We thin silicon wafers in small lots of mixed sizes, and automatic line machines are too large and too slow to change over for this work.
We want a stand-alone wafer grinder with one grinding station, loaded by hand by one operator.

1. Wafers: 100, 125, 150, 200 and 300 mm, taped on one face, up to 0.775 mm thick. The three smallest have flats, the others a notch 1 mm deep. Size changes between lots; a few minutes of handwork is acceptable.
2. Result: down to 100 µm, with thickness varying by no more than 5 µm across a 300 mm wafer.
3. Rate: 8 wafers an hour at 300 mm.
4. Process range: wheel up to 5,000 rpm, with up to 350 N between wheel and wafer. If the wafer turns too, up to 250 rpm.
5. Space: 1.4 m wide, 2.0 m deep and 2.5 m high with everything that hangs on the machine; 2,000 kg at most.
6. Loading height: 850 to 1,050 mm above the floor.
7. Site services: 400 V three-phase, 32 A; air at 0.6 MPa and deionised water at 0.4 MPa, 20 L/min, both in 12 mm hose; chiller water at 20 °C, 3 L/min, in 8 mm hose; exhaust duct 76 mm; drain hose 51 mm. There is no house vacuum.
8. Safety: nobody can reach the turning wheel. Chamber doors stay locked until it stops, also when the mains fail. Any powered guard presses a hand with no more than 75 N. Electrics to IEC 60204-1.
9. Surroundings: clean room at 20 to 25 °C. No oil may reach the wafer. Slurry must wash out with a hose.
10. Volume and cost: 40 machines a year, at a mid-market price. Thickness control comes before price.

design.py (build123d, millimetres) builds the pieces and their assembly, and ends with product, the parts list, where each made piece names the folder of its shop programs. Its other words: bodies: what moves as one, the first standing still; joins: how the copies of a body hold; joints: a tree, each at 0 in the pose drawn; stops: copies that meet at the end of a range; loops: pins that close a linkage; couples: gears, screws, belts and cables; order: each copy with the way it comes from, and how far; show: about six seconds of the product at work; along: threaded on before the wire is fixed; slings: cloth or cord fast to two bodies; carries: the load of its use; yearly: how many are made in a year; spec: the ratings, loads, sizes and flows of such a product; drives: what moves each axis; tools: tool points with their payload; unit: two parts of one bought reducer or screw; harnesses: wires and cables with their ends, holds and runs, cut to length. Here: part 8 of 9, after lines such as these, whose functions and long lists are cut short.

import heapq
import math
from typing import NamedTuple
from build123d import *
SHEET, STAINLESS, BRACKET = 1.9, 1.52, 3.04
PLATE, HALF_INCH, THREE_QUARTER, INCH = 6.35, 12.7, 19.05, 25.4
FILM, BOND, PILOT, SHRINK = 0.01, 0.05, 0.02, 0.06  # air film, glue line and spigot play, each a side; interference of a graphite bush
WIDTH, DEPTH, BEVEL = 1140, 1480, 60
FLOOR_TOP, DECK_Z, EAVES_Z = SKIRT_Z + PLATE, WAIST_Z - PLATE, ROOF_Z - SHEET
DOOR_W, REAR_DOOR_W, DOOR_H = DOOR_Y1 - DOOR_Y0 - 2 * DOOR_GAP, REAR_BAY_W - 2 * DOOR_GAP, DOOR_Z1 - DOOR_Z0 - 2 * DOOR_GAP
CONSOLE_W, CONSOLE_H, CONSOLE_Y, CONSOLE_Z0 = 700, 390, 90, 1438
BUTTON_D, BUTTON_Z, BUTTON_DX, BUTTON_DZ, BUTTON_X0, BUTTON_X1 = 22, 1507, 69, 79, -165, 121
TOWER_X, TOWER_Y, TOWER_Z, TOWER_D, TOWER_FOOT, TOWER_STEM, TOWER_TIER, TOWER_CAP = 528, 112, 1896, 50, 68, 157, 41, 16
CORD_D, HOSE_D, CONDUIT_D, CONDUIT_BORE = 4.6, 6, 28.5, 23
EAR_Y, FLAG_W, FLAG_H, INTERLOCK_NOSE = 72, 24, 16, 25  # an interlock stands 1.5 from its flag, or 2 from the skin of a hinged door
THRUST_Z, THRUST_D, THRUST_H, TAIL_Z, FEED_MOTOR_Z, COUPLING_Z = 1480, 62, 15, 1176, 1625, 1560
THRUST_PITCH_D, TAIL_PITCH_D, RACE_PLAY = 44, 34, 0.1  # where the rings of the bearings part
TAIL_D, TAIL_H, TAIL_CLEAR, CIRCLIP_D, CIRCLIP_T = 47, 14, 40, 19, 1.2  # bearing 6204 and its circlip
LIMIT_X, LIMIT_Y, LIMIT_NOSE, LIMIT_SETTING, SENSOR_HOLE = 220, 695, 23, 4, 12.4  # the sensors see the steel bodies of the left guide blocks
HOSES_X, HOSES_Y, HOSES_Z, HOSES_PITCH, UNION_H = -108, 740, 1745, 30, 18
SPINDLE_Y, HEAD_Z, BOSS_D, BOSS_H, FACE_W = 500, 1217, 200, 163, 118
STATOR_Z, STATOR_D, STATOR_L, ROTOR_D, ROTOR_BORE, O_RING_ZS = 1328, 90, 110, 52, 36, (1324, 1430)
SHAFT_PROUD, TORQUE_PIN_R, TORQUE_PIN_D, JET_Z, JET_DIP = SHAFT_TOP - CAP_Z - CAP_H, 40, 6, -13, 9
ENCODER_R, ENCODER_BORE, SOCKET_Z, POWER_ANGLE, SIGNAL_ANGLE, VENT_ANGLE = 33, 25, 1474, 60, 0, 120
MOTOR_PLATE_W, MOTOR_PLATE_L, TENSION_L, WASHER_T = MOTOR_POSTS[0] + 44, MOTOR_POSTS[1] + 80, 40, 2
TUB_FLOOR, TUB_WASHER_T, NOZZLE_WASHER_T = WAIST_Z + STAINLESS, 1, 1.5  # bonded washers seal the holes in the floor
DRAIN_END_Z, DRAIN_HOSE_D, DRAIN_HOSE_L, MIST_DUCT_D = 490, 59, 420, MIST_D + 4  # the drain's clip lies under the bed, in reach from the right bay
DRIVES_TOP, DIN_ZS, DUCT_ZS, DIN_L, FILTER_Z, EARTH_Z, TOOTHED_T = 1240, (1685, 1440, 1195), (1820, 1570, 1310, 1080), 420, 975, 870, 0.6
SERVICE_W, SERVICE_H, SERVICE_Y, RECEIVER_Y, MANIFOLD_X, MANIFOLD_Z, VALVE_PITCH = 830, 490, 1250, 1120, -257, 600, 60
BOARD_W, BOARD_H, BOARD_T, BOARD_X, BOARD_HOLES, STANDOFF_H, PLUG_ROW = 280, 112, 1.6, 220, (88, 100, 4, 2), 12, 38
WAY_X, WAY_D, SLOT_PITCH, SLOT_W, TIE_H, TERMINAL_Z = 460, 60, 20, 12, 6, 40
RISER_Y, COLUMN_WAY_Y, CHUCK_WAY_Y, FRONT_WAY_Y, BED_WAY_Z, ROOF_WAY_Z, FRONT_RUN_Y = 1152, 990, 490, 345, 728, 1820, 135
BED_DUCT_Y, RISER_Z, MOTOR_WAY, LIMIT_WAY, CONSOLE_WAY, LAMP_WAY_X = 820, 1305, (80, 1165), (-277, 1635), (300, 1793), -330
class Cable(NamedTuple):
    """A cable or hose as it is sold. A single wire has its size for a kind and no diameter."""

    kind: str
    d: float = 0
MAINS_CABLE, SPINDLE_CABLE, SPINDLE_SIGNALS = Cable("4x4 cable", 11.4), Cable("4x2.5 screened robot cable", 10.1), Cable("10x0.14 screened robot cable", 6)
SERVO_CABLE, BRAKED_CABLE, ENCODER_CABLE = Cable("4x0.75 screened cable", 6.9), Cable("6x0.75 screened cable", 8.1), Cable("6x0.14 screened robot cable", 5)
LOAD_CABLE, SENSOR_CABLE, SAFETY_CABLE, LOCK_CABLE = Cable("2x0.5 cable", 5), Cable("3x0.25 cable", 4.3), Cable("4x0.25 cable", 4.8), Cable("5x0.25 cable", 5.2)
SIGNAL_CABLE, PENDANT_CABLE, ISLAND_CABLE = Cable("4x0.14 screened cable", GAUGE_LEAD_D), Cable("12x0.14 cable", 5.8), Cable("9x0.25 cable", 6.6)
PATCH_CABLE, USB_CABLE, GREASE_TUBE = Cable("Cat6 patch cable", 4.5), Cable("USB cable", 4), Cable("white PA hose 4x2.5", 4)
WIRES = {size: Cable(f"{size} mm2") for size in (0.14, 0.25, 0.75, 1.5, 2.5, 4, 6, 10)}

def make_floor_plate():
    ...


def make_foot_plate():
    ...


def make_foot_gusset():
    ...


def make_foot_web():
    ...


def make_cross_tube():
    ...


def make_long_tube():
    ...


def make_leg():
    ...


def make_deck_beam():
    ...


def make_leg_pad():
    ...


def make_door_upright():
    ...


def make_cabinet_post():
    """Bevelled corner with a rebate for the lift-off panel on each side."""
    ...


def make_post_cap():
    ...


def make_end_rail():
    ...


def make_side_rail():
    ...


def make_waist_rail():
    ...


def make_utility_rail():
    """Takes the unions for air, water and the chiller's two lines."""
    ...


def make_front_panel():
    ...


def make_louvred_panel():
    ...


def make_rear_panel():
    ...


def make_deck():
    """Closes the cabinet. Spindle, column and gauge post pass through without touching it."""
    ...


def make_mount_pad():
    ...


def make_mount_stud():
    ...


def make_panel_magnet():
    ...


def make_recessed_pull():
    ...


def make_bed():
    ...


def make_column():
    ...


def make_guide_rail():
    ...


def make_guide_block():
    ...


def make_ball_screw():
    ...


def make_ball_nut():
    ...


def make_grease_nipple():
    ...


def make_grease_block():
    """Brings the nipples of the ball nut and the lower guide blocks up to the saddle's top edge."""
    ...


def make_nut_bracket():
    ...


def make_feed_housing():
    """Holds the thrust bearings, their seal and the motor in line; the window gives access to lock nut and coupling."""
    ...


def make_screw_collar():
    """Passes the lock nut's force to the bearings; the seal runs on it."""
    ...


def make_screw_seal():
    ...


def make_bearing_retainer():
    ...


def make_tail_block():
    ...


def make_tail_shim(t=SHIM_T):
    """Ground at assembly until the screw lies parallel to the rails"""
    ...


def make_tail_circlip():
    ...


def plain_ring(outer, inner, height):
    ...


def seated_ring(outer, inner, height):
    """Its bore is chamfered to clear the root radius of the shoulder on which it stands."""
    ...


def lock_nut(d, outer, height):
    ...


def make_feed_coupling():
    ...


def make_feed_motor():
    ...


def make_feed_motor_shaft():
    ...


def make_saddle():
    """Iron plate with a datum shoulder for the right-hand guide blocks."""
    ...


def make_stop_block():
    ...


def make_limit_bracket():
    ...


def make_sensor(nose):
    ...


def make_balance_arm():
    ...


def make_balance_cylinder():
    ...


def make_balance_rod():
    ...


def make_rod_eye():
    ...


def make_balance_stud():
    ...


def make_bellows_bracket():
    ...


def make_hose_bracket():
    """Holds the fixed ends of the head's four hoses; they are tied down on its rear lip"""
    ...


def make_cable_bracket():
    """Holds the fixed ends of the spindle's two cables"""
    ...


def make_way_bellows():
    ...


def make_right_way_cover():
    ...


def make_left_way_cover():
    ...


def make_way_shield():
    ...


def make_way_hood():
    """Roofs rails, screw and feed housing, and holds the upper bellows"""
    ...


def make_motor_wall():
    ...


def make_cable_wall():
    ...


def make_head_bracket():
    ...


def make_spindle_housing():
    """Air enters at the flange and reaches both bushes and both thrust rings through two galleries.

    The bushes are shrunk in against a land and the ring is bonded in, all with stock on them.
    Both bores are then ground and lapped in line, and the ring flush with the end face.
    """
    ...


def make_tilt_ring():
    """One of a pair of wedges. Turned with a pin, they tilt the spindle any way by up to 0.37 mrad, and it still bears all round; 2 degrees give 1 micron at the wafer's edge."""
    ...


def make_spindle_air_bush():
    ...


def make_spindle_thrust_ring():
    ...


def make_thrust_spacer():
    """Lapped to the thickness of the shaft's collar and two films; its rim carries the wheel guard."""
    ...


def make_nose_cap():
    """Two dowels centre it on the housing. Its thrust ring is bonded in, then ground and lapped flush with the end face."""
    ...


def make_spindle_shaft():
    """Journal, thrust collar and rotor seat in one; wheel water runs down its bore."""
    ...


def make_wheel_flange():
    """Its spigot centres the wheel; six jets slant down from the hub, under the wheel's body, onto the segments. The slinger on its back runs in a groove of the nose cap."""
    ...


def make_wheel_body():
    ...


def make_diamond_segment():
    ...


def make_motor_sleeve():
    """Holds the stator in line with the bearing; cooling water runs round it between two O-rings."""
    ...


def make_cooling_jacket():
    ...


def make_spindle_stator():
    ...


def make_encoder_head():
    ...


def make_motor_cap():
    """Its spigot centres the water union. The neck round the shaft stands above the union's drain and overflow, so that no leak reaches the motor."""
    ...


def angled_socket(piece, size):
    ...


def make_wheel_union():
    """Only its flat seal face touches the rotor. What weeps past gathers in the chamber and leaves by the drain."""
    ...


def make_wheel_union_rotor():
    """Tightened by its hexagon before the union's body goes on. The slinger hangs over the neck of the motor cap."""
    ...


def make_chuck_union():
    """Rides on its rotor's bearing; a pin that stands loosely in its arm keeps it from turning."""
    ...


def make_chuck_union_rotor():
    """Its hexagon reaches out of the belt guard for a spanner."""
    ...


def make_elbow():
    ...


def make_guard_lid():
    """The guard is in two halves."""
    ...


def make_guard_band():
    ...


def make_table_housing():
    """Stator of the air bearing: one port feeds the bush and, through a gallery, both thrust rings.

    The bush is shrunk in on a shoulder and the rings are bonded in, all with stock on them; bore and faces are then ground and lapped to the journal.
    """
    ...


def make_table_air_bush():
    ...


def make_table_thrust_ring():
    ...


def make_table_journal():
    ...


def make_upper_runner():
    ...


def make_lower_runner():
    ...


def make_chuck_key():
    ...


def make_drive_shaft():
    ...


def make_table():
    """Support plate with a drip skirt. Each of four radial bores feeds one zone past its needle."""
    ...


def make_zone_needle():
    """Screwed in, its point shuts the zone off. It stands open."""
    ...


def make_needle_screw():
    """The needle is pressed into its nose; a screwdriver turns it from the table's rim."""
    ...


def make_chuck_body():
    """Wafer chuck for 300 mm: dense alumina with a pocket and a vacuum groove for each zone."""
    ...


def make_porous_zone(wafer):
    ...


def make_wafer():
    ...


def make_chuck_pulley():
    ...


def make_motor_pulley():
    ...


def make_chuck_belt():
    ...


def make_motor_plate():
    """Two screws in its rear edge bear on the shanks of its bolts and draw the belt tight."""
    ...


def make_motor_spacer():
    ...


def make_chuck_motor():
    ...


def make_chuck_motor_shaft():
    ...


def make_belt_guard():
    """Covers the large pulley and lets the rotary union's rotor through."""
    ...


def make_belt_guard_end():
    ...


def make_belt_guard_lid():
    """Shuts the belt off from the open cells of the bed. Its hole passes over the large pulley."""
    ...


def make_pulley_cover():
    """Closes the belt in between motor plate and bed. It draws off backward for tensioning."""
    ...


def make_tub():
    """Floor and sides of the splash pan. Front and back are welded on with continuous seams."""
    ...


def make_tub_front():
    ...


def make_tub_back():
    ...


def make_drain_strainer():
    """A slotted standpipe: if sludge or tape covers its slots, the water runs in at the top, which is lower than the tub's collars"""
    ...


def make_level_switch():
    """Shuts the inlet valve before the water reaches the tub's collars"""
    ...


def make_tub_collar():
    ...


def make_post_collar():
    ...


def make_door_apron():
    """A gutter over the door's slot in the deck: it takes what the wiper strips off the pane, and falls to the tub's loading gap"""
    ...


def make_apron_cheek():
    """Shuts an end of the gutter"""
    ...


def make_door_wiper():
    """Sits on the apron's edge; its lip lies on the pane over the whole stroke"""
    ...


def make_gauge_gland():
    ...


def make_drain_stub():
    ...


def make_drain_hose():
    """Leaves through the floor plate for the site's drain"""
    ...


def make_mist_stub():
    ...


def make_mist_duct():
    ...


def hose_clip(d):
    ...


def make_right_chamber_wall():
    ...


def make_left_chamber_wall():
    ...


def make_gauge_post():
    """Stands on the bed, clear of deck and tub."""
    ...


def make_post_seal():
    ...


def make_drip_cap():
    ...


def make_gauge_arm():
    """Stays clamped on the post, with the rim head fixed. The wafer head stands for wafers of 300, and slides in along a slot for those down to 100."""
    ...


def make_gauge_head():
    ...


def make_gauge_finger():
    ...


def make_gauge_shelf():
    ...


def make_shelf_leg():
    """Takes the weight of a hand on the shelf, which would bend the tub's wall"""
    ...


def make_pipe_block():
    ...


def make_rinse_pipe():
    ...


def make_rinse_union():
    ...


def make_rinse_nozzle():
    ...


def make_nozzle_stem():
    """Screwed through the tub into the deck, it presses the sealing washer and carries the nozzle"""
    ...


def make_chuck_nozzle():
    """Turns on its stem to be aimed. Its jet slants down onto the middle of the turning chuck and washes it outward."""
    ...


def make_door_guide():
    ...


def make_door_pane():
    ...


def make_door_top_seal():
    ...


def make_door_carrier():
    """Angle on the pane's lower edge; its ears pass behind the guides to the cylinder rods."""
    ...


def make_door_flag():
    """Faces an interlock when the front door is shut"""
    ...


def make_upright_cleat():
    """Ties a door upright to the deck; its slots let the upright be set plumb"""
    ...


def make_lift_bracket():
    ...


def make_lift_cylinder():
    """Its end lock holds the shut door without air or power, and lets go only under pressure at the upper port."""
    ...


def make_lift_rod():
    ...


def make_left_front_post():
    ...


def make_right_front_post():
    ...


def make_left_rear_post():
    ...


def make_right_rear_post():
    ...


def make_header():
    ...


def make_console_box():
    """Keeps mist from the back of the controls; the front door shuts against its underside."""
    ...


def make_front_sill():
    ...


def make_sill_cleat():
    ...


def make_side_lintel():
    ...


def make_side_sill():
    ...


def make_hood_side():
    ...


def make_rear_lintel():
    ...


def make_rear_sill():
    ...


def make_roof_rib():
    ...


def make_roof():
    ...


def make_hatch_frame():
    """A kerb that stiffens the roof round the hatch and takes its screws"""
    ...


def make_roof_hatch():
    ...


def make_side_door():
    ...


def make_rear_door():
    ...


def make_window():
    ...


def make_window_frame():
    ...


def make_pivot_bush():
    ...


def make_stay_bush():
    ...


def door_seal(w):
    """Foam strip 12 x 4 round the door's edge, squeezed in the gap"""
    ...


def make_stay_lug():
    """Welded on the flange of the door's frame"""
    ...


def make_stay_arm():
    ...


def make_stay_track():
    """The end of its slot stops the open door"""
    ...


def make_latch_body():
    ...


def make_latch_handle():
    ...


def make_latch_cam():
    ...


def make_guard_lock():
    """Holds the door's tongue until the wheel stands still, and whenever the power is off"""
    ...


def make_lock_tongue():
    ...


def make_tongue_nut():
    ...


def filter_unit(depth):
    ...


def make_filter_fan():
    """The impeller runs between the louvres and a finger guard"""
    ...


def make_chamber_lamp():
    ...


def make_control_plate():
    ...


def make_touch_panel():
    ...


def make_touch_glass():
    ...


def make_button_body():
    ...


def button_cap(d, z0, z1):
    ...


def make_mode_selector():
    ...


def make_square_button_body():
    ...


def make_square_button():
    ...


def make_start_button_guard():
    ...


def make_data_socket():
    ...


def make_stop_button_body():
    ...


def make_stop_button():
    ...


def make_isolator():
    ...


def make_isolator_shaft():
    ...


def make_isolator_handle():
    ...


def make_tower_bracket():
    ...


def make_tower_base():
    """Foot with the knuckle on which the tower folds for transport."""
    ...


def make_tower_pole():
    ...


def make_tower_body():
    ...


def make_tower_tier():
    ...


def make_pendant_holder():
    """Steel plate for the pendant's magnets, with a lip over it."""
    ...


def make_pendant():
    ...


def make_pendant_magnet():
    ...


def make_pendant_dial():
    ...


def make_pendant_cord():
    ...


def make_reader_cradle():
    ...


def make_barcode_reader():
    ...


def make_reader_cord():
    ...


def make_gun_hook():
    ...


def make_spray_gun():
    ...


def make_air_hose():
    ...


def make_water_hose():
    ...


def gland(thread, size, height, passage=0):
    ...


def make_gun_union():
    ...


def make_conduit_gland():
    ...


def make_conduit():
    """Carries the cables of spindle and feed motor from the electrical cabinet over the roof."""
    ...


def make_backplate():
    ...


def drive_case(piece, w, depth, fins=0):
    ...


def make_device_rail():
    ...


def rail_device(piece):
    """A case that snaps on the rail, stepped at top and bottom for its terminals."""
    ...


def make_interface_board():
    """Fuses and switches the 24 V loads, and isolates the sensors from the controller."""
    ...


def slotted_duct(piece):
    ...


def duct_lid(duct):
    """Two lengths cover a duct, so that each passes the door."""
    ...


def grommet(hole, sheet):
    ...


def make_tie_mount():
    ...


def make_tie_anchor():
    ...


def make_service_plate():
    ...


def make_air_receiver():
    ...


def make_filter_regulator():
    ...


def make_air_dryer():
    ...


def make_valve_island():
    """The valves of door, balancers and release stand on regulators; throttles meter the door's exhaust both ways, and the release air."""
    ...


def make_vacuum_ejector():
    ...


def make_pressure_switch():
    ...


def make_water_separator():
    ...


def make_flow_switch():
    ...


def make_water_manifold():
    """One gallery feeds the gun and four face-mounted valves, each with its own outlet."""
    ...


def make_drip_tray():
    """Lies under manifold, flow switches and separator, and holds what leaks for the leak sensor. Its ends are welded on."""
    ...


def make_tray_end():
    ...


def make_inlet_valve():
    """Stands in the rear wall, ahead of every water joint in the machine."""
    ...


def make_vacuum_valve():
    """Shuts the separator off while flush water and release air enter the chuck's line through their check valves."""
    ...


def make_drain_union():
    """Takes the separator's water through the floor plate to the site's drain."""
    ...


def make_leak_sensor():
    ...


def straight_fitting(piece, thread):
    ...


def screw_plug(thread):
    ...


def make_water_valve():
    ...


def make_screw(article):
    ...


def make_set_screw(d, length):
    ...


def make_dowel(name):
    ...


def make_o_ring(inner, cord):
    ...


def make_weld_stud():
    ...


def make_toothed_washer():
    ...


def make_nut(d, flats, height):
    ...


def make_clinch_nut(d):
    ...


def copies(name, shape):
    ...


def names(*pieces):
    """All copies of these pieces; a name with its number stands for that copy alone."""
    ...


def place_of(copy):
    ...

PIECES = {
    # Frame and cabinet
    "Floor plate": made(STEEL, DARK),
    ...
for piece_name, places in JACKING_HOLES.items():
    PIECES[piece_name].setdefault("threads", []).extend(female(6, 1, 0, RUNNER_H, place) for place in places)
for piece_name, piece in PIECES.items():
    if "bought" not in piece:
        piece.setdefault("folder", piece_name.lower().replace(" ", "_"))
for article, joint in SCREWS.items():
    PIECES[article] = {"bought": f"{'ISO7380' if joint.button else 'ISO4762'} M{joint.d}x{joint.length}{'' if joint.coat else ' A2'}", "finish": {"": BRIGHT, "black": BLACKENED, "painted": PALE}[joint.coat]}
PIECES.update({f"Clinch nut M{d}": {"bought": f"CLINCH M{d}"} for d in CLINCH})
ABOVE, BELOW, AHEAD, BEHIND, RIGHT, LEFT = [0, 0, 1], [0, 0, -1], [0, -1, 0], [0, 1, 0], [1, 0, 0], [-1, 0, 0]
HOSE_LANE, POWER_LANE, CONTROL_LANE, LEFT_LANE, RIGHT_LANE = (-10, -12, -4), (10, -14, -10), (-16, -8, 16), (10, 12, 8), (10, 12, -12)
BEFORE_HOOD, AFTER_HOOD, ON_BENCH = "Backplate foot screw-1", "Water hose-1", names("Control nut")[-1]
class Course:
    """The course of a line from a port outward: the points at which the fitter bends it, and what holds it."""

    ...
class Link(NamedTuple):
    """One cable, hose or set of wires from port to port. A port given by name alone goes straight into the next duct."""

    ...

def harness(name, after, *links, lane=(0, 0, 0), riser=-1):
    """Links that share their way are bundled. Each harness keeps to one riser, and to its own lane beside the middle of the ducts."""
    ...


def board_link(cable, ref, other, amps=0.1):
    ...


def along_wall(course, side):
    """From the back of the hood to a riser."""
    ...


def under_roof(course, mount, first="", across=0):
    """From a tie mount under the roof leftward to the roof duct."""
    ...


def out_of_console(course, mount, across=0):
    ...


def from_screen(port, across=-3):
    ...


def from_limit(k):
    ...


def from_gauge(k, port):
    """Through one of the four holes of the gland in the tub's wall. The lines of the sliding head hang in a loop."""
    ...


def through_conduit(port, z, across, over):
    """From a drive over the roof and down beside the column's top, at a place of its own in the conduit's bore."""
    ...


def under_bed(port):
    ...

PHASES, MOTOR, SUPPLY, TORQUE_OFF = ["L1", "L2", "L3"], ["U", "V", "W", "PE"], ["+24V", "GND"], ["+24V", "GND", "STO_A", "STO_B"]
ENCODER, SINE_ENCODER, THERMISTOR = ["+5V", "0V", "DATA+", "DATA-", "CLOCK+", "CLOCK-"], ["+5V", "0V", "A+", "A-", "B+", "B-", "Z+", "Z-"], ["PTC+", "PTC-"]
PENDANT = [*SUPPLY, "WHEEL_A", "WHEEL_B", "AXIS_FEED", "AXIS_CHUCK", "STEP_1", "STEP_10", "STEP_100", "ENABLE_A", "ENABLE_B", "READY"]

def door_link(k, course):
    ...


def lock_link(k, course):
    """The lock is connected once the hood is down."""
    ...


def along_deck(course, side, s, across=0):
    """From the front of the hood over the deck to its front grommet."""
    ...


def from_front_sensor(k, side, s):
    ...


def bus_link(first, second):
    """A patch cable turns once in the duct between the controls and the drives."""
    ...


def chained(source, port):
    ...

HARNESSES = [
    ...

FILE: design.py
    harness("Feed motor", AFTER_HOOD, Link(BRAKED_CABLE, through_conduit("Servo drive-1.motor", 860, -5.5, 0).to(z=1770, x=200), Course("Feed motor-1.power").to(y=1000), [*MOTOR, "BRAKE+", "BRAKE-"], 2)),
    harness("Feed encoder", AFTER_HOOD, Link(ENCODER_CABLE, through_conduit("Servo drive-1.encoder", 880, -2, 7).to(z=1790, x=200), Course("Feed motor-1.encoder").to(y=1000), ENCODER)),
    harness("Chuck motor", BEFORE_HOOD, Link(SERVO_CABLE, under_bed("motor"), Course("Chuck motor-1.power").on(85), MOTOR, 3.5),
            Link(ENCODER_CABLE, under_bed("encoder"), Course("Chuck motor-1.encoder").on(85), ENCODER)),
    harness("Stator leads", "Motor cap screw-1", Link(Cable("1.5 mm2 PTFE"), Course("Spindle stator-1.leads").to(z=SOCKET_Z), Course("Power socket-1.pins"), MOTOR, 11)),
    harness("Thermistor leads", "Motor cap screw-1", Link(WIRES[0.14], Course("Spindle stator-1.thermistor").to(z=SOCKET_Z - 2), Course("Signal socket-1.thermistor"), THERMISTOR)),

    harness("Encoder leads", "Motor cap screw-1", Link(WIRES[0.14], Course("Encoder head-1.lead").on(9).aim(x=33, y=SPINDLE_Y - 12), Course("Signal socket-1.pins").on(16), SINE_ENCODER)),
    harness(
        "Control wiring", BEFORE_HOOD,
        *(link for k in (1, 2, 3) for link in (
            Link(WIRES[1.5], f"Power supply-1.plus {k}", f"Single pole breaker-{k}.line", SUPPLY[:1], 3),
            Link(WIRES[1.5], f"Single pole breaker-{k}.load", f"Terminal strip-{k}.plus", SUPPLY[:1], 3),
            Link(WIRES[1.5], f"Power supply-1.minus {k}", f"Terminal strip-{k}.minus", SUPPLY[1:], 3))),
        Link(WIRES[0.75], "Terminal strip-2.1", "Controller-1.supply", SUPPLY, 1.6),
        Link(WIRES[0.75], "Terminal strip-2.2", "Gauge amplifier-1.supply", SUPPLY, 0.6),
        Link(WIRES[0.75], "Terminal strip-3.1", "Buffer module-1.in", SUPPLY, 2.7),
        lane=CONTROL_LANE),
    harness(
        "Drive controls", BEFORE_HOOD,
        *(Link(WIRES[0.75], *pair, TORQUE_OFF, 1.5) for pair in chained("Safety relay-1.drives", "control")),
        Link(WIRES[0.25], "Safety relay-1.status", "Controller-1.safety", ["STOPPED", "DOORS_SHUT", "RESET"]),
        Link(WIRES[0.25], "Spindle inverter-1.standstill", "Safety relay-1.standstill", ["STILL_A", "STILL_B"]),
        lane=CONTROL_LANE),
    *(harness(f"Drive bus {k}", BEFORE_HOOD, bus_link(*pair)) for k, pair in enumerate(chained("Controller-1.drives", "bus"), 1)),
    harness("Gauge bus", BEFORE_HOOD, bus_link("Controller-1.gauge", "Gauge amplifier-1.bus")),
    harness(
        "Safety wiring", BEFORE_HOOD,
        Link(WIRES[0.75], "Buffer module-1.out", "Safety relay-1.supply", SUPPLY, 2.7),
        *(Link(WIRES[0.75], f"Safety relay-1.contactor {k}", f"Contactor-{k}.coil", [f"COIL_{k}", "GND", f"TEST_{k}", f"OPEN_{k}"], 0.2) for k in (1, 2)),
        lane=CONTROL_LANE),
    harness("Board supply", BEFORE_HOOD, board_link(WIRES[0.75], "J1", "Terminal strip-1.4", 3), lane=CONTROL_LANE),
    harness("Board signals", BEFORE_HOOD, board_link(WIRES[0.25], "J2", "Input output module-3.upper", 0.01), board_link(WIRES[0.25], "J3", "Input output module-2.upper", 0.02), lane=CONTROL_LANE),
    harness(
        "Left field loom", BEFORE_HOOD,
        Link(SAFETY_CABLE, "Safety relay-1.input 1", under_roof(out_of_console(Course("Stop button body-1.contacts").to(y=CONSOLE_Y - 12, x=CONSOLE_WAY[0]), "stop"), 3, "z"),
             ["TEST_A", "STOP_A", "TEST_B", "STOP_B"]),
        lock_link(1, under_roof(Course("Guard lock-1.lead").tie("right lock", "door stop"), 4, "zy")),
        lock_link(2, Course("Guard lock-2.lead").tie("left lock").on(30).aim(x=-WAY_X, y=190, z=1740).duct(ABOVE)),
        door_link(5, from_front_sensor(3, "left", -1)),
        *(Link(cable, source, from_screen(port).on(35).aim(x=100 - WAY_X, z=ROOF_WAY_Z).duct(LEFT), *more)
          for cable, source, port, *more in ((LOAD_CABLE, "Terminal strip-2.4", "supply", SUPPLY, 0.7), (PATCH_CABLE, "Controller-1.screen", "network"))),
        *(board_link(SENSOR_CABLE, f"J{k + 14}", from_limit(k)) for k in (1, 2, 3)),
        board_link(LOAD_CABLE, "J9", Course("Chamber lamp-1.lead").on(30).aim(x=LAMP_WAY_X, y=CONSOLE_Y + 9).tie("lamp 1", "lamp 2").to(z=ROOF_WAY_Z).duct(LEFT), 0.5),
        board_link(LOAD_CABLE, "J10", Course("Filter fan-1.supply").to(x=-325).aim(y=DEPTH - 11, z=1175).tie("fan door").loop(410, (-335, 1420, 1300), (-520, 1400, 1310))
                   .tie("fan wall").to(y=RISER_Y).duct(RIGHT), 1.1),
        Link(SENSOR_CABLE, "Input output module-1.upper", Course("Leak sensor-1.lead").to(z=320).tie("leak 1", first="x").on(40).aim(y=1240, z=550).tie("leak 2").on(30)
             .aim(x=10 - WAY_X, y=RISER_Y, z=665).duct(ABOVE), [*SUPPLY, "LEAK"]),
        lane=LEFT_LANE),
    harness(
        "Right field loom", AFTER_HOOD,
        door_link(3, along_wall(Course("Door sensor-1.lead").on(22).to(z=DUCT_ZS[1]), "right")),
        door_link(4, from_front_sensor(2, "right", 1)),
        Link(ISLAND_CABLE, "Input output module-1.lower", Course("Valve island-1.coils").to(x=WAY_X).aim(y=1210, z=660).duct(ABOVE), [*(f"VALVE_{k + 1}" for k in range(8)), "GND"], 0.3),
        *(board_link(LOAD_CABLE, f"J{k + 3}", Course(f"Water valve-{k}.lead").on(12).aim(x=k * VALVE_PITCH - 420, y=1315, z=680).duct(ABOVE), 0.25) for k in (1, 2, 3, 4)),
        *(board_link(SENSOR_CABLE, f"J{k + 10}", f"Pressure switch-{k}.plug") for k in (1, 2)),
        *(board_link(SENSOR_CABLE, f"J{k + 12}", Course(f"Flow switch-{k}.plug").on(65).aim(x=x, y=1360, z=570).to(z=640).aim(y=1315, z=680).duct(ABOVE)) for k, x in ((1, -320), (2, -380))),
        Link(SENSOR_CABLE, "Input output module-2.lower", Course("Level switch-1.lead").to(x=WAY_X + 10).duct(AHEAD), [*SUPPLY, "TUB_FULL"]),
        Link(LOAD_CABLE, "Controller-1.inlet", Course("Inlet valve-1.lead").to(z=660).aim(x=-340, y=1315).duct(ABOVE), ["INLET", "GND"], 0.25),
        Link(LOAD_CABLE, "Controller-1.vacuum", Course("Vacuum valve-1.lead").to(z=620).aim(y=1315, z=680).duct(ABOVE), ["VACUUM_OFF", "GND"], 0.25),
        lane=RIGHT_LANE, riser=1),
    # Units that come with their leads, which are threaded before their plugs go on
    *(harness(f"Gauge head {k}", BEFORE_HOOD, Link(SIGNAL_CABLE, f"Gauge amplifier-1.head {k}", from_gauge(k, "lead"), ["COIL+", "COIL-", "SIGNAL+", "SIGNAL-"], 0.02), lane=(5 - 5 * k, 14, 16))
      for k in (1, 2)),
    harness("Signal tower", AFTER_HOOD, board_link(SAFETY_CABLE, "J8", under_roof(Course("Tower body-1.lead").to(z=1830).aim(x=490, y=FRONT_RUN_Y - 7).aim(x=440, z=EAVES_Z - 11), 4, across=7), 0.2),
            lane=(-8, 0, -4)),
    harness("Pendant", AFTER_HOOD, Link(PENDANT_CABLE, "Controller-1.pendant", along_deck(Course("Pendant cord-1.tail").lead_of("Pendant-1").on(14).aim(x=WAY_X - 4, y=50), "right", 1, 4),
                                        PENDANT, 0.05), lane=(-4, -4, 14), riser=1),
    # Behind the control plate
    harness("Reader", AFTER_HOOD, Link(SIGNAL_CABLE, Course("Reader cord-1.tail").lead_of("Barcode reader-1").to(y=35, x=-490).aim(y=11, z=1000).tie("reader 1", "reader 2", "reader 3").on(40)
                                       .aim(x=-400, y=CONSOLE_Y + 9, z=1580).aim(x=LAMP_WAY_X - 6, z=1620).tie("lamp 1", across=-6).on(25).aim(x=-CONSOLE_WAY[0] - 4, y=FRONT_RUN_Y, z=1735),
                                       from_screen("reader", 4), ["+5V", "DATA-", "DATA+", "0V"], 0.3)),
    harness("Data socket", ON_BENCH, Link(USB_CABLE, Course("Data socket-1.lead").to(y=80), Course("Touch panel-1.data").to(z=1520, y=80))),
    *(harness(f"Leads of {control}", ON_BENCH, Link(WIRES[0.25], Course(f"{control}.contacts").to(y=depth), Course(f"Touch panel-1.{k}").to(y=depth), ["+24V", f"KEY_{k}", f"LIGHT_{k}", "GND"], 0.02))
      for k, control in enumerate(names("Button body", "Mode selector", "Start button guard", "Square button body"), 1) for depth in [76 if place_of(control).position.X > BUTTON_X1 + 1 else 66]),
]

if __name__ == "__main__":
    assembly = Compound(children=[
        *copies("Floor plate", make_floor_plate()),  # Floor plate
        *copies("Foot plate", make_foot_plate()),  # Foot plate
        *copies("Foot gusset", make_foot_gusset()),  # Foot gusset
        *copies("Foot web", make_foot_web()),  # Foot web
        *copies("Cross tube", make_cross_tube()),  # Cross tube
        *copies("Long tube", make_long_tube()),  # Long tube
        *copies("Leg", make_leg()),  # Leg
        *copies("Leg pad", make_leg_pad()),  # Leg pad
        *copies("Door upright", make_door_upright()),  # Door upright
        *copies("Cabinet post", make_cabinet_post()),  # Cabinet post
        *copies("Post cap", make_post_cap()),  # Post cap
        *copies("End rail", make_end_rail()),  # End rail
        *copies("Side rail", make_side_rail()),  # Side rail
        *copies("Waist rail", make_waist_rail()),  # Waist rail
        *copies("Utility rail", make_utility_rail()),  # Utility rail
        *copies("Front panel", make_front_panel()),  # Front panel
        *copies("Rear panel", make_rear_panel()),  # Rear panel
        *copies("Louvred panel", make_louvred_panel()),  # Louvred panel
        *copies("Deck", make_deck()),  # Deck
        *copies("Deck beam", make_deck_beam()),  # Deck beam
        *copies("Mount pad", make_mount_pad()),  # Mount pad
        *copies("Mount stud", make_mount_stud()),  # Mount stud
        *copies("Mount nut", make_nut(16, 24, 14.8)),  # Mount nut
        *copies("Panel magnet", make_panel_magnet()),  # Panel magnet
        *copies("Recessed pull", make_recessed_pull()),  # Recessed pull
        *copies("Bulkhead union", gland(22, 27, 22, 8)),  # Bulkhead union
        *copies("Coolant union", gland(22, 27, 22, 5.5)),  # Coolant union
        *copies("Drain union", make_drain_union()),  # Drain union
        *copies("Lock nut M22", make_nut(22, 27, 6)),  # Lock nut M22
        *copies("Bed", make_bed()),  # Bed
        *copies("Column", make_column()),  # Column
        *copies("Saddle", make_saddle()),  # Saddle
        *copies("Nut bracket", make_nut_bracket()),  # Nut bracket
        *copies("Feed housing", make_feed_housing()),  # Feed housing
        *copies("Bearing retainer", make_bearing_retainer()),  # Bearing retainer
        *copies("Tail block", make_tail_block()),  # Tail block
        *copies("Tail shim", make_tail_shim()),  # Tail shim
        *copies("Stop block", make_stop_block()),  # Stop block
        *copies("Stop dog", make_stop_block()),  # Stop dog
        *copies("Limit bracket", make_limit_bracket()),  # Limit bracket
        *copies("Balance arm", make_balance_arm()),  # Balance arm
        *copies("Balance stud", make_balance_stud()),  # Balance stud
        *copies("Hose bracket", make_hose_bracket()),  # Hose bracket
        *copies("Head union", gland(14, 17, UNION_H, 4)),  # Head union
        *copies("Head union nut", make_nut(14, 17, 4)),  # Head union nut
        *copies("Head water union", gland(22, 27, 22, 8)),  # Head water union
        *copies("Cable bracket", make_cable_bracket()),  # Cable bracket
        *copies("Power gland", gland(16, 22, 20, SPINDLE_CABLE.d)),  # Power gland
        *copies("Signal gland", gland(16, 22, 20, SPINDLE_SIGNALS.d)),  # Signal gland
        *copies("Bellows bracket", make_bellows_bracket()),  # Bellows bracket
        *copies("Right way cover", make_right_way_cover()),  # Right way cover
        *copies("Left way cover", make_left_way_cover()),  # Left way cover
        *copies("Way shield", make_way_shield()),  # Way shield
        *copies("Way hood", make_way_hood()),  # Way hood
        *copies("Motor wall", make_motor_wall()),  # Motor wall
        *copies("Cable wall", make_cable_wall()),  # Cable wall
        *copies("Guide rail", make_guide_rail()),  # Guide rail
        *copies("Guide block", make_guide_block()),  # Guide block
        *copies("Ball screw", make_ball_screw()),  # Ball screw
        *copies("Ball nut", make_ball_nut()),  # Ball nut
        *copies("Thrust bearing outer", plain_ring(THRUST_D, THRUST_PITCH_D + RACE_PLAY, THRUST_H)),  # Thrust bearing outer
        *copies("Thrust bearing inner", plain_ring(THRUST_PITCH_D, 25, THRUST_H)),  # Thrust bearing inner
        *copies("Tail bearing outer", plain_ring(TAIL_D, TAIL_PITCH_D + RACE_PLAY, TAIL_H)),  # Tail bearing outer
        *copies("Tail bearing inner", plain_ring(TAIL_PITCH_D, 20, TAIL_H)),  # Tail bearing inner
        *copies("Tail circlip", make_tail_circlip()),  # Tail circlip
        *copies("Screw lock nut", lock_nut(25, 38, 12)),  # Screw lock nut
        *copies("Screw collar", make_screw_collar()),  # Screw collar
        *copies("Screw seal", make_screw_seal()),  # Screw seal
        *copies("Grease nipple", make_grease_nipple()),  # Grease nipple
        *copies("Grease fitting", straight_fitting("Grease fitting", 6)),  # Grease fitting
        *copies("Grease block", make_grease_block()),  # Grease block
        *copies("Column dowel", make_dowel("Column dowel")),  # Column dowel
        *copies("Feed dowel", make_dowel("Feed dowel")),  # Feed dowel
        *copies("Feed coupling", make_feed_coupling()),  # Feed coupling
        *copies("Feed motor", make_feed_motor()),  # Feed motor
        *copies("Feed motor shaft", make_feed_motor_shaft()),  # Feed motor shaft
        *copies("Limit sensor", make_sensor(LIMIT_NOSE)),  # Limit sensor
        *copies("Sensor nut", make_nut(12, 18, 6)),  # Sensor nut
        *copies("Balance cylinder", make_balance_cylinder()),  # Balance cylinder
        *copies("Balance rod", make_balance_rod()),  # Balance rod
        *copies("Rod eye", make_rod_eye()),  # Rod eye
        *copies("Rod eye nut", make_nut(16, 24, 8)),  # Rod eye nut
        *copies("Stud nut", make_nut(16, 24, 8)),  # Stud nut
        *copies("Way bellows", make_way_bellows()),  # Way bellows
        *copies("Head bracket", make_head_bracket()),  # Head bracket
        *copies("Spindle housing", make_spindle_housing()),  # Spindle housing
        *copies("Spindle air bush", make_spindle_air_bush()),  # Spindle air bush
        *copies("Spindle thrust ring", make_spindle_thrust_ring()),  # Spindle thrust ring
        *copies("Thrust spacer", make_thrust_spacer()),  # Thrust spacer
        *copies("Tilt ring", make_tilt_ring()),  # Tilt ring
        *copies("Nose cap", make_nose_cap()),  # Nose cap
        *copies("Spindle shaft", make_spindle_shaft()),  # Spindle shaft
        *copies("Wheel flange", make_wheel_flange()),  # Wheel flange
        *copies("Wheel body", make_wheel_body()),  # Wheel body
        *copies("Motor sleeve", make_motor_sleeve()),  # Motor sleeve
        *copies("Cooling jacket", make_cooling_jacket()),  # Cooling jacket
        *copies("Motor cap", make_motor_cap()),  # Motor cap
        *copies("Guard lid", make_guard_lid()),  # Guard lid
        *copies("Guard band", make_guard_band()),  # Guard band
        *copies("Gallery plug", make_set_screw(5, 5)),  # Gallery plug
        *copies("Nose dowel", make_dowel("Nose dowel")),  # Nose dowel
        *copies("Set screw M5x8", make_set_screw(5, 8)),  # Set screw M5x8
        *copies("Diamond segment", make_diamond_segment()),  # Diamond segment
        *copies("Jacket O-ring", make_o_ring(106, 2)),  # Jacket O-ring
        *copies("Union O-ring", make_o_ring(15, 1.5)),  # Union O-ring
        *copies("Spigot O-ring", make_o_ring(36, 2)),  # Spigot O-ring
        *copies("Bore O-ring", make_o_ring(12, 1.5)),  # Bore O-ring
        *copies("Small O-ring", make_o_ring(6, 1.5)),  # Small O-ring
        *copies("Spindle stator", make_spindle_stator()),  # Spindle stator
        *copies("Spindle rotor", seated_ring(ROTOR_D, ROTOR_BORE - 2 * PILOT, STATOR_L)),  # Spindle rotor
        *copies("Shaft nut", lock_nut(35, 50, 12)),  # Shaft nut
        *copies("Encoder ring", seated_ring(50, ENCODER_BORE + BOND, 12)),  # Encoder ring
        *copies("Encoder head", make_encoder_head()),  # Encoder head
        *copies("Power socket", angled_socket("Power socket", 26)),  # Power socket
        *copies("Signal socket", angled_socket("Signal socket", 22)),  # Signal socket
        *copies("Wheel union", make_wheel_union()),  # Wheel union
        *copies("Wheel union rotor", make_wheel_union_rotor()),  # Wheel union rotor
        *copies("Spindle elbow", make_elbow()),  # Spindle elbow
        *copies("Leak fitting", straight_fitting("Leak fitting", 6)),  # Leak fitting
        *copies("Table housing", make_table_housing()),  # Table housing
        *copies("Table air bush", make_table_air_bush()),  # Table air bush
        *copies("Table thrust ring", make_table_thrust_ring()),  # Table thrust ring
        *copies("Table journal", make_table_journal()),  # Table journal
        *copies("Upper runner", make_upper_runner()),  # Upper runner
        *copies("Lower runner", make_lower_runner()),  # Lower runner
        *copies("Drive shaft", make_drive_shaft()),  # Drive shaft
        *copies("Table", make_table()),  # Table
        *copies("Zone needle", make_zone_needle()),  # Zone needle
        *copies("Needle screw", make_needle_screw()),  # Needle screw
        *copies("Chuck body", make_chuck_body()),  # Chuck body
        *copies("Porous zone 100", make_porous_zone(100)),  # Porous zone 100
        *copies("Porous zone 125", make_porous_zone(125)),  # Porous zone 125
        *copies("Porous zone 150", make_porous_zone(150)),  # Porous zone 150
        *copies("Porous zone 200", make_porous_zone(200)),  # Porous zone 200
        *copies("Porous zone 300", make_porous_zone(300)),  # Porous zone 300
        *copies("Chuck pulley", make_chuck_pulley()),  # Chuck pulley
        *copies("Motor plate", make_motor_plate()),  # Motor plate
        *copies("Tension screw", make_set_screw(6, TENSION_L)),  # Tension screw
        *copies("Tension nut", make_nut(6, 10, 3)),  # Tension nut
        *copies("Motor plate washer", plain_ring(20, 10.5, WASHER_T)),  # Motor plate washer
        *copies("Motor spacer", make_motor_spacer()),  # Motor spacer
        *copies("Belt guard", make_belt_guard()),  # Belt guard
        *copies("Belt guard end", make_belt_guard_end()),  # Belt guard end
        *copies("Belt guard lid", make_belt_guard_lid()),  # Belt guard lid
        *copies("Pulley cover", make_pulley_cover()),  # Pulley cover
        *copies("Wafer", make_wafer()),  # Wafer
        *copies("Table elbow", make_elbow()),  # Table elbow
        *copies("Chuck key", make_chuck_key()),  # Chuck key
        *copies("Motor pulley", make_motor_pulley()),  # Motor pulley
        *copies("Chuck belt", make_chuck_belt()),  # Chuck belt
        *copies("Chuck motor", make_chuck_motor()),  # Chuck motor
        *copies("Chuck motor shaft", make_chuck_motor_shaft()),  # Chuck motor shaft
        *copies("Chuck union", make_chuck_union()),  # Chuck union
        *copies("Chuck union rotor", make_chuck_union_rotor()),  # Chuck union rotor
        *copies("Torque pin", plain_ring(TORQUE_PIN_D, 0, 30)),  # Torque pin
        *copies("Tub", make_tub()),  # Tub
        *copies("Tub front", make_tub_front()),  # Tub front
        *copies("Tub back", make_tub_back()),  # Tub back
        *copies("Tub collar", make_tub_collar()),  # Tub collar
        *copies("Post collar", make_post_collar()),  # Post collar
        *copies("Door apron", make_door_apron()),  # Door apron
        *copies("Apron cheek", make_apron_cheek()),  # Apron cheek
        *copies("Door wiper", make_door_wiper()),  # Door wiper
        *copies("Drain stub", make_drain_stub()),  # Drain stub
        *copies("Mist stub", make_mist_stub()),  # Mist stub
        *copies("Right chamber wall", make_right_chamber_wall()),  # Right chamber wall
        *copies("Left chamber wall", make_left_chamber_wall()),  # Left chamber wall
        *copies("Gauge post", make_gauge_post()),  # Gauge post
        *copies("Drip cap", make_drip_cap()),  # Drip cap
        *copies("Gauge arm", make_gauge_arm()),  # Gauge arm
        *copies("Gauge shelf", make_gauge_shelf()),  # Gauge shelf
        *copies("Shelf leg", make_shelf_leg()),  # Shelf leg
        *copies("Pipe block", make_pipe_block()),  # Pipe block
        *copies("Rinse pipe", make_rinse_pipe()),  # Rinse pipe
        *copies("Chuck nozzle", make_chuck_nozzle()),  # Chuck nozzle
        *copies("Nozzle stem", make_nozzle_stem()),  # Nozzle stem
        *copies("Nozzle set screw", make_set_screw(5, 16)),  # Nozzle set screw
        *copies("Tub washer", plain_ring(11, 6.7, TUB_WASHER_T)),  # Tub washer
        *copies("Nozzle washer", plain_ring(24, 16.7, NOZZLE_WASHER_T)),  # Nozzle washer
        *copies("Drain hose", make_drain_hose()),  # Drain hose
        *copies("Drain clip", hose_clip(DRAIN_HOSE_D)),  # Drain clip
        *copies("Drain strainer", make_drain_strainer()),  # Drain strainer
        *copies("Level switch", make_level_switch()),  # Level switch
        *copies("Mist duct", make_mist_duct()),  # Mist duct
        *copies("Duct clip", hose_clip(MIST_DUCT_D)),  # Duct clip
        *copies("Gauge gland", make_gauge_gland()),  # Gauge gland
        *copies("Spare gland", gland(16, 22, 20)),  # Spare gland
        *copies("Nozzle fitting", straight_fitting("Nozzle fitting", 10)),  # Nozzle fitting
        *copies("Gland nut", make_nut(16, 24, 8)),  # Gland nut
        *copies("Post seal", make_post_seal()),  # Post seal
        *copies("Gauge head", make_gauge_head()),  # Gauge head
        *copies("Gauge finger", make_gauge_finger()),  # Gauge finger
        *copies("Rinse union", make_rinse_union()),  # Rinse union
        *copies("Rinse nozzle", make_rinse_nozzle()),  # Rinse nozzle
        *copies("Door guide", make_door_guide()),  # Door guide
        *copies("Door pane", make_door_pane()),  # Door pane
        *copies("Door carrier", make_door_carrier()),  # Door carrier
        *copies("Door flag", make_door_flag()),  # Door flag
        *copies("Upright cleat", make_upright_cleat()),  # Upright cleat
        *copies("Lift bracket", make_lift_bracket()),  # Lift bracket
        *copies("Door top seal", make_door_top_seal()),  # Door top seal
        *copies("Lift cylinder", make_lift_cylinder()),  # Lift cylinder
        *copies("Lift rod", make_lift_rod()),  # Lift rod
        *copies("Lift rod nut", make_nut(10, 16, 5)),  # Lift rod nut
        *copies("Left front post", make_left_front_post()),  # Left front post
        *copies("Right front post", make_right_front_post()),  # Right front post
        *copies("Left rear post", make_left_rear_post()),  # Left rear post
        *copies("Right rear post", make_right_rear_post()),  # Right rear post
        *copies("Header", make_header()),  # Header
        *copies("Console box", make_console_box()),  # Console box
        *copies("Front sill", make_front_sill()),  # Front sill
        *copies("Sill cleat", make_sill_cleat()),  # Sill cleat
        *copies("Side lintel", make_side_lintel()),  # Side lintel
        *copies("Side sill", make_side_sill()),  # Side sill
        *copies("Hood side", make_hood_side()),  # Hood side
        *copies("Rear lintel", make_rear_lintel()),  # Rear lintel
        *copies("Rear sill", make_rear_sill()),  # Rear sill
        *copies("Roof", make_roof()),  # Roof
        *copies("Roof rib", make_roof_rib()),  # Roof rib
        *copies("Hatch frame", make_hatch_frame()),  # Hatch frame
        *copies("Roof hatch", make_roof_hatch()),  # Roof hatch
        *copies("Side door", make_side_door()),  # Side door
        *copies("Rear door", make_rear_door()),  # Rear door
        *copies("Window", make_window()),  # Window
        *copies("Window frame", make_window_frame()),  # Window frame
        *copies("Door stud", make_weld_stud()),  # Door stud
        *copies("Nut M5", make_nut(5, 8, 4.7)),  # Nut M5
        *copies("Pivot bush", make_pivot_bush()),  # Pivot bush
        *copies("Stay bush", make_stay_bush()),  # Stay bush
        *copies("Stay slider", make_pivot_bush()),  # Stay slider
        *copies("Stay lug", make_stay_lug()),  # Stay lug
        *copies("Stay arm", make_stay_arm()),  # Stay arm
        *copies("Stay track", make_stay_track()),  # Stay track
        *copies("Side door seal", door_seal(DOOR_W)),  # Side door seal
        *copies("Rear door seal", door_seal(REAR_DOOR_W)),  # Rear door seal
        *copies("Latch body", make_latch_body()),  # Latch body
        *copies("Latch handle", make_latch_handle()),  # Latch handle
        *copies("Latch cam", make_latch_cam()),  # Latch cam
        *copies("Guard lock", make_guard_lock()),  # Guard lock
        *copies("Lock tongue", make_lock_tongue()),  # Lock tongue
        *copies("Tongue nut", make_tongue_nut()),  # Tongue nut
        *copies("Door sensor", make_sensor(INTERLOCK_NOSE)),  # Door sensor
        *copies("Filter fan", make_filter_fan()),  # Filter fan
        *copies("Outlet filter", filter_unit(24)),  # Outlet filter
        *copies("Chamber lamp", make_chamber_lamp()),  # Chamber lamp
        *copies("Control plate", make_control_plate()),  # Control plate
        *copies("Touch panel", make_touch_panel()),  # Touch panel
        *copies("Touch glass", make_touch_glass()),  # Touch glass
        *copies("Button body", make_button_body()),  # Button body
        *copies("Green button", button_cap(BUTTON_D, 11, 16)),  # Green button
        *copies("Red button", button_cap(BUTTON_D, 11, 16)),  # Red button
        *copies("Mode selector", make_mode_selector()),  # Mode selector
        *copies("Square button body", make_square_button_body()),  # Square button body
        *copies("Power on button", make_square_button()),  # Power on button
        *copies("Power off button", make_square_button()),  # Power off button
        *copies("Start button guard", make_start_button_guard()),  # Start button guard
        *copies("Start button", button_cap(24, 14, 26)),  # Start button
        *copies("Data socket", make_data_socket()),  # Data socket
        *copies("Stop button body", make_stop_button_body()),  # Stop button body
        *copies("Stop button", make_stop_button()),  # Stop button
        *copies("Isolator", make_isolator()),  # Isolator
        *copies("Isolator shaft", make_isolator_shaft()),  # Isolator shaft
        *copies("Isolator handle", make_isolator_handle()),  # Isolator handle
        *copies("Tower bracket", make_tower_bracket()),  # Tower bracket
        *copies("Pendant holder", make_pendant_holder()),  # Pendant holder
        *copies("Tower base", make_tower_base()),  # Tower base
        *copies("Tower pole", make_tower_pole()),  # Tower pole
        *copies("Tower body", make_tower_body()),  # Tower body
        *copies("Green tier", make_tower_tier()),  # Green tier
        *copies("Amber tier", make_tower_tier()),  # Amber tier
        *copies("Red tier", make_tower_tier()),  # Red tier
        *copies("Tower cap", button_cap(TOWER_D, 0, TOWER_CAP)),  # Tower cap
        *copies("Pendant", make_pendant()),  # Pendant
        *copies("Pendant dial", make_pendant_dial()),  # Pendant dial
        *copies("Pendant magnet", make_pendant_magnet()),  # Pendant magnet
        *copies("Pendant cord", make_pendant_cord()),  # Pendant cord
        *copies("Reader cradle", make_reader_cradle()),  # Reader cradle
        *copies("Barcode reader", make_barcode_reader()),  # Barcode reader
        *copies("Reader cord", make_reader_cord()),  # Reader cord
        *copies("Gun hook", make_gun_hook()),  # Gun hook
        *copies("Spray gun", make_spray_gun()),  # Spray gun
        *copies("Air hose", make_air_hose()),  # Air hose
        *copies("Water hose", make_water_hose()),  # Water hose
        *copies("Cord gland", gland(16, 22, 20, CORD_D)),  # Cord gland
        *copies("Air gun union", make_gun_union()),  # Air gun union
        *copies("Water gun union", make_gun_union()),  # Water gun union
        *copies("Conduit gland", make_conduit_gland()),  # Conduit gland
        *copies("Mains gland", gland(32, 40, 35, MAINS_CABLE.d)),  # Mains gland
        *copies("Earth gland", gland(16, 22, 20, 6)),  # Earth gland
        *copies("Large gland nut", make_nut(32, 41, 7)),  # Large gland nut
        *copies("Conduit", make_conduit()),  # Conduit
        *copies("Backplate", make_backplate()),  # Backplate
        *copies("Spindle inverter", drive_case("Spindle inverter", 130, 180, 13)),  # Spindle inverter
        *copies("Servo drive", drive_case("Servo drive", 70, 170, 6)),  # Servo drive
        *copies("Mains filter", drive_case("Mains filter", 60, 70)),  # Mains filter
        *copies("Braking resistor", drive_case("Braking resistor", 60, 30)),  # Braking resistor
        *copies("Gauge amplifier", rail_device("Gauge amplifier")),  # Gauge amplifier
        *copies("Earth bar", drive_case("Earth bar", 16, 14)),  # Earth bar
        *copies("Device rail", make_device_rail()),  # Device rail

        *copies("Interface board", make_interface_board()),  # Interface board
        *copies("Board standoff", plain_ring(4.2, 3, STANDOFF_H)),  # Board standoff
        *copies("Wire duct", slotted_duct("Wire duct")),  # Wire duct
        *copies("Short duct", slotted_duct("Short duct")),  # Short duct
        *copies("Riser duct", slotted_duct("Riser duct")),  # Riser duct
        *copies("Service duct", slotted_duct("Service duct")),  # Service duct
        *copies("Bed duct", slotted_duct("Bed duct")),  # Bed duct
        *copies("Column duct", slotted_duct("Column duct")),  # Column duct
        *copies("Roof duct", slotted_duct("Roof duct")),  # Roof duct
        *copies("Wire duct lid", duct_lid("Wire duct")),  # Wire duct lid
        *copies("Short duct lid", duct_lid("Short duct")),  # Short duct lid
        *copies("Riser duct lid", duct_lid("Riser duct")),  # Riser duct lid
        *copies("Service duct lid", duct_lid("Service duct")),  # Service duct lid
        *copies("Bed duct lid", duct_lid("Bed duct")),  # Bed duct lid
        *copies("Column duct lid", duct_lid("Column duct")),  # Column duct lid
        *copies("Roof duct lid", duct_lid("Roof duct")),  # Roof duct lid
        *copies("Deck grommet", grommet(WAY_D, PLATE)),  # Deck grommet
        *copies("Plate grommet", grommet(50, BRACKET)),  # Plate grommet
        *copies("Console grommet", grommet(40, SHEET)),  # Console grommet
        *copies("Wall grommet", grommet(25, STAINLESS)),  # Wall grommet
        *copies("Roof grommet", grommet(14, SHEET)),  # Roof grommet
        *copies("Tie mount", make_tie_mount()),  # Tie mount
        *copies("Tie anchor", make_tie_anchor()),  # Tie anchor
        *copies("Earth stud", make_weld_stud()),  # Earth stud
        *copies("Earth washer", make_toothed_washer()),  # Earth washer
        *copies("Controller", rail_device("Controller")),  # Controller
        *copies("Input output module", rail_device("Input output module")),  # Input output module
        *copies("Safety relay", rail_device("Safety relay")),  # Safety relay
        *copies("Power supply", rail_device("Power supply")),  # Power supply
        *copies("Buffer module", rail_device("Buffer module")),  # Buffer module
        *copies("Three pole breaker", rail_device("Three pole breaker")),  # Three pole breaker
        *copies("Single pole breaker", rail_device("Single pole breaker")),  # Single pole breaker
        *copies("Contactor", rail_device("Contactor")),  # Contactor
        *copies("Terminal strip", rail_device("Terminal strip")),  # Terminal strip
        *copies("Service plate", make_service_plate()),  # Service plate
        *copies("Water manifold", make_water_manifold()),  # Water manifold
        *copies("Outlet fitting", straight_fitting("Outlet fitting", 10)),  # Outlet fitting
        *copies("Inlet fitting", straight_fitting("Inlet fitting", 16)),  # Inlet fitting
        *copies("Wheel water fitting", straight_fitting("Wheel water fitting", 16)),  # Wheel water fitting
        *copies("Manifold plug", screw_plug(16)),  # Manifold plug
        *copies("Air receiver", make_air_receiver()),  # Air receiver
        *copies("Filter regulator", make_filter_regulator()),  # Filter regulator
        *copies("Air dryer", make_air_dryer()),  # Air dryer
        *copies("Valve island", make_valve_island()),  # Valve island
        *copies("Vacuum ejector", make_vacuum_ejector()),  # Vacuum ejector
        *copies("Pressure switch", make_pressure_switch()),  # Pressure switch
        *copies("Water separator", make_water_separator()),  # Water separator
        *copies("Vacuum valve", make_vacuum_valve()),  # Vacuum valve
        *copies("Inlet valve", make_inlet_valve()),  # Inlet valve
        *copies("Flow switch", make_flow_switch()),  # Flow switch
        *copies("Water valve", make_water_valve()),  # Water valve
        *copies("Drip tray", make_drip_tray()),  # Drip tray
        *copies("Tray end", make_tray_end()),  # Tray end
        *copies("Leak sensor", make_leak_sensor()),  # Leak sensor
        *copies("Clinch nut M4", make_clinch_nut(4)),  # Clinch nut M4
        *copies("Clinch nut M5", make_clinch_nut(5)),  # Clinch nut M5
        *copies("Clinch nut M6", make_clinch_nut(6)),  # Clinch nut M6
        *copies("Cap screw M4x12", make_screw("Cap screw M4x12")),  # Cap screw M4x12
        *copies("Cap screw M4x20", make_screw("Cap screw M4x20")),  # Cap screw M4x20
        *copies("Cap screw M4x40", make_screw("Cap screw M4x40")),  # Cap screw M4x40
        *copies("Cap screw M4x45", make_screw("Cap screw M4x45")),  # Cap screw M4x45
        *copies("Cap screw M5x8", make_screw("Cap screw M5x8")),  # Cap screw M5x8
        *copies("Cap screw M5x12", make_screw("Cap screw M5x12")),  # Cap screw M5x12
        *copies("Cap screw M5x25", make_screw("Cap screw M5x25")),  # Cap screw M5x25
        *copies("Cap screw M5x30", make_screw("Cap screw M5x30")),  # Cap screw M5x30
        *copies("Cap screw M5x50", make_screw("Cap screw M5x50")),  # Cap screw M5x50
        *copies("Cap screw M5x55", make_screw("Cap screw M5x55")),  # Cap screw M5x55
        *copies("Cap screw M6x12", make_screw("Cap screw M6x12")),  # Cap screw M6x12
        *copies("Cap screw M6x16", make_screw("Cap screw M6x16")),  # Cap screw M6x16
        *copies("Cap screw M6x20", make_screw("Cap screw M6x20")),  # Cap screw M6x20
        *copies("Cap screw M6x25", make_screw("Cap screw M6x25")),  # Cap screw M6x25
        *copies("Cap screw M6x60", make_screw("Cap screw M6x60")),  # Cap screw M6x60
        *copies("Cap screw M8x10", make_screw("Cap screw M8x10")),  # Cap screw M8x10
        *copies("Cap screw M8x12", make_screw("Cap screw M8x12")),  # Cap screw M8x12
        *copies("Cap screw M8x16", make_screw("Cap screw M8x16")),  # Cap screw M8x16
        *copies("Cap screw M8x25", make_screw("Cap screw M8x25")),  # Cap screw M8x25
        *copies("Cap screw M8x30", make_screw("Cap screw M8x30")),  # Cap screw M8x30
        *copies("Cap screw M8x35", make_screw("Cap screw M8x35")),  # Cap screw M8x35
        *copies("Cap screw M8x40", make_screw("Cap screw M8x40")),  # Cap screw M8x40
        *copies("Cap screw M10x35", make_screw("Cap screw M10x35")),  # Cap screw M10x35
        *copies("Cap screw M10x40", make_screw("Cap screw M10x40")),  # Cap screw M10x40
        *copies("Cap screw M10x45", make_screw("Cap screw M10x45")),  # Cap screw M10x45
        *copies("Cap screw M10x80", make_screw("Cap screw M10x80")),  # Cap screw M10x80
        *copies("Cap screw M10x100", make_screw("Cap screw M10x100")),  # Cap screw M10x100
        *copies("Cap screw M12x40", make_screw("Cap screw M12x40")),  # Cap screw M12x40
        *copies("Cap screw M16x50", make_screw("Cap screw M16x50")),  # Cap screw M16x50
        *copies("Cap screw M16x60", make_screw("Cap screw M16x60")),  # Cap screw M16x60
        *copies("Black cap screw M12x40", make_screw("Black cap screw M12x40")),  # Black cap screw M12x40
        *copies("Button screw M3x6", make_screw("Button screw M3x6")),  # Button screw M3x6
        *copies("Button screw M4x6", make_screw("Button screw M4x6")),  # Button screw M4x6
        *copies("Button screw M4x10", make_screw("Button screw M4x10")),  # Button screw M4x10
        *copies("Button screw M5x6", make_screw("Button screw M5x6")),  # Button screw M5x6
        *copies("Button screw M5x8", make_screw("Button screw M5x8")),  # Button screw M5x8
        *copies("Button screw M5x10", make_screw("Button screw M5x10")),  # Button screw M5x10
        *copies("Button screw M5x12", make_screw("Button screw M5x12")),  # Button screw M5x12
        *copies("Button screw M5x16", make_screw("Button screw M5x16")),  # Button screw M5x16
        *copies("Button screw M6x10", make_screw("Button screw M6x10")),  # Button screw M6x10
        *copies("Black button screw M4x8", make_screw("Black button screw M4x8")),  # Black button screw M4x8
        *copies("Black button screw M4x10", make_screw("Black button screw M4x10")),  # Black button screw M4x10
        *copies("Black button screw M10x16", make_screw("Black button screw M10x16")),  # Black button screw M10x16
        *copies("Painted button screw M6x10", make_screw("Painted button screw M6x10")),  # Painted button screw M6x10
    ])

product = {
    "name": "Vertical single-station wafer grinder",
    "yearly": 40,
    "pieces": PIECES,
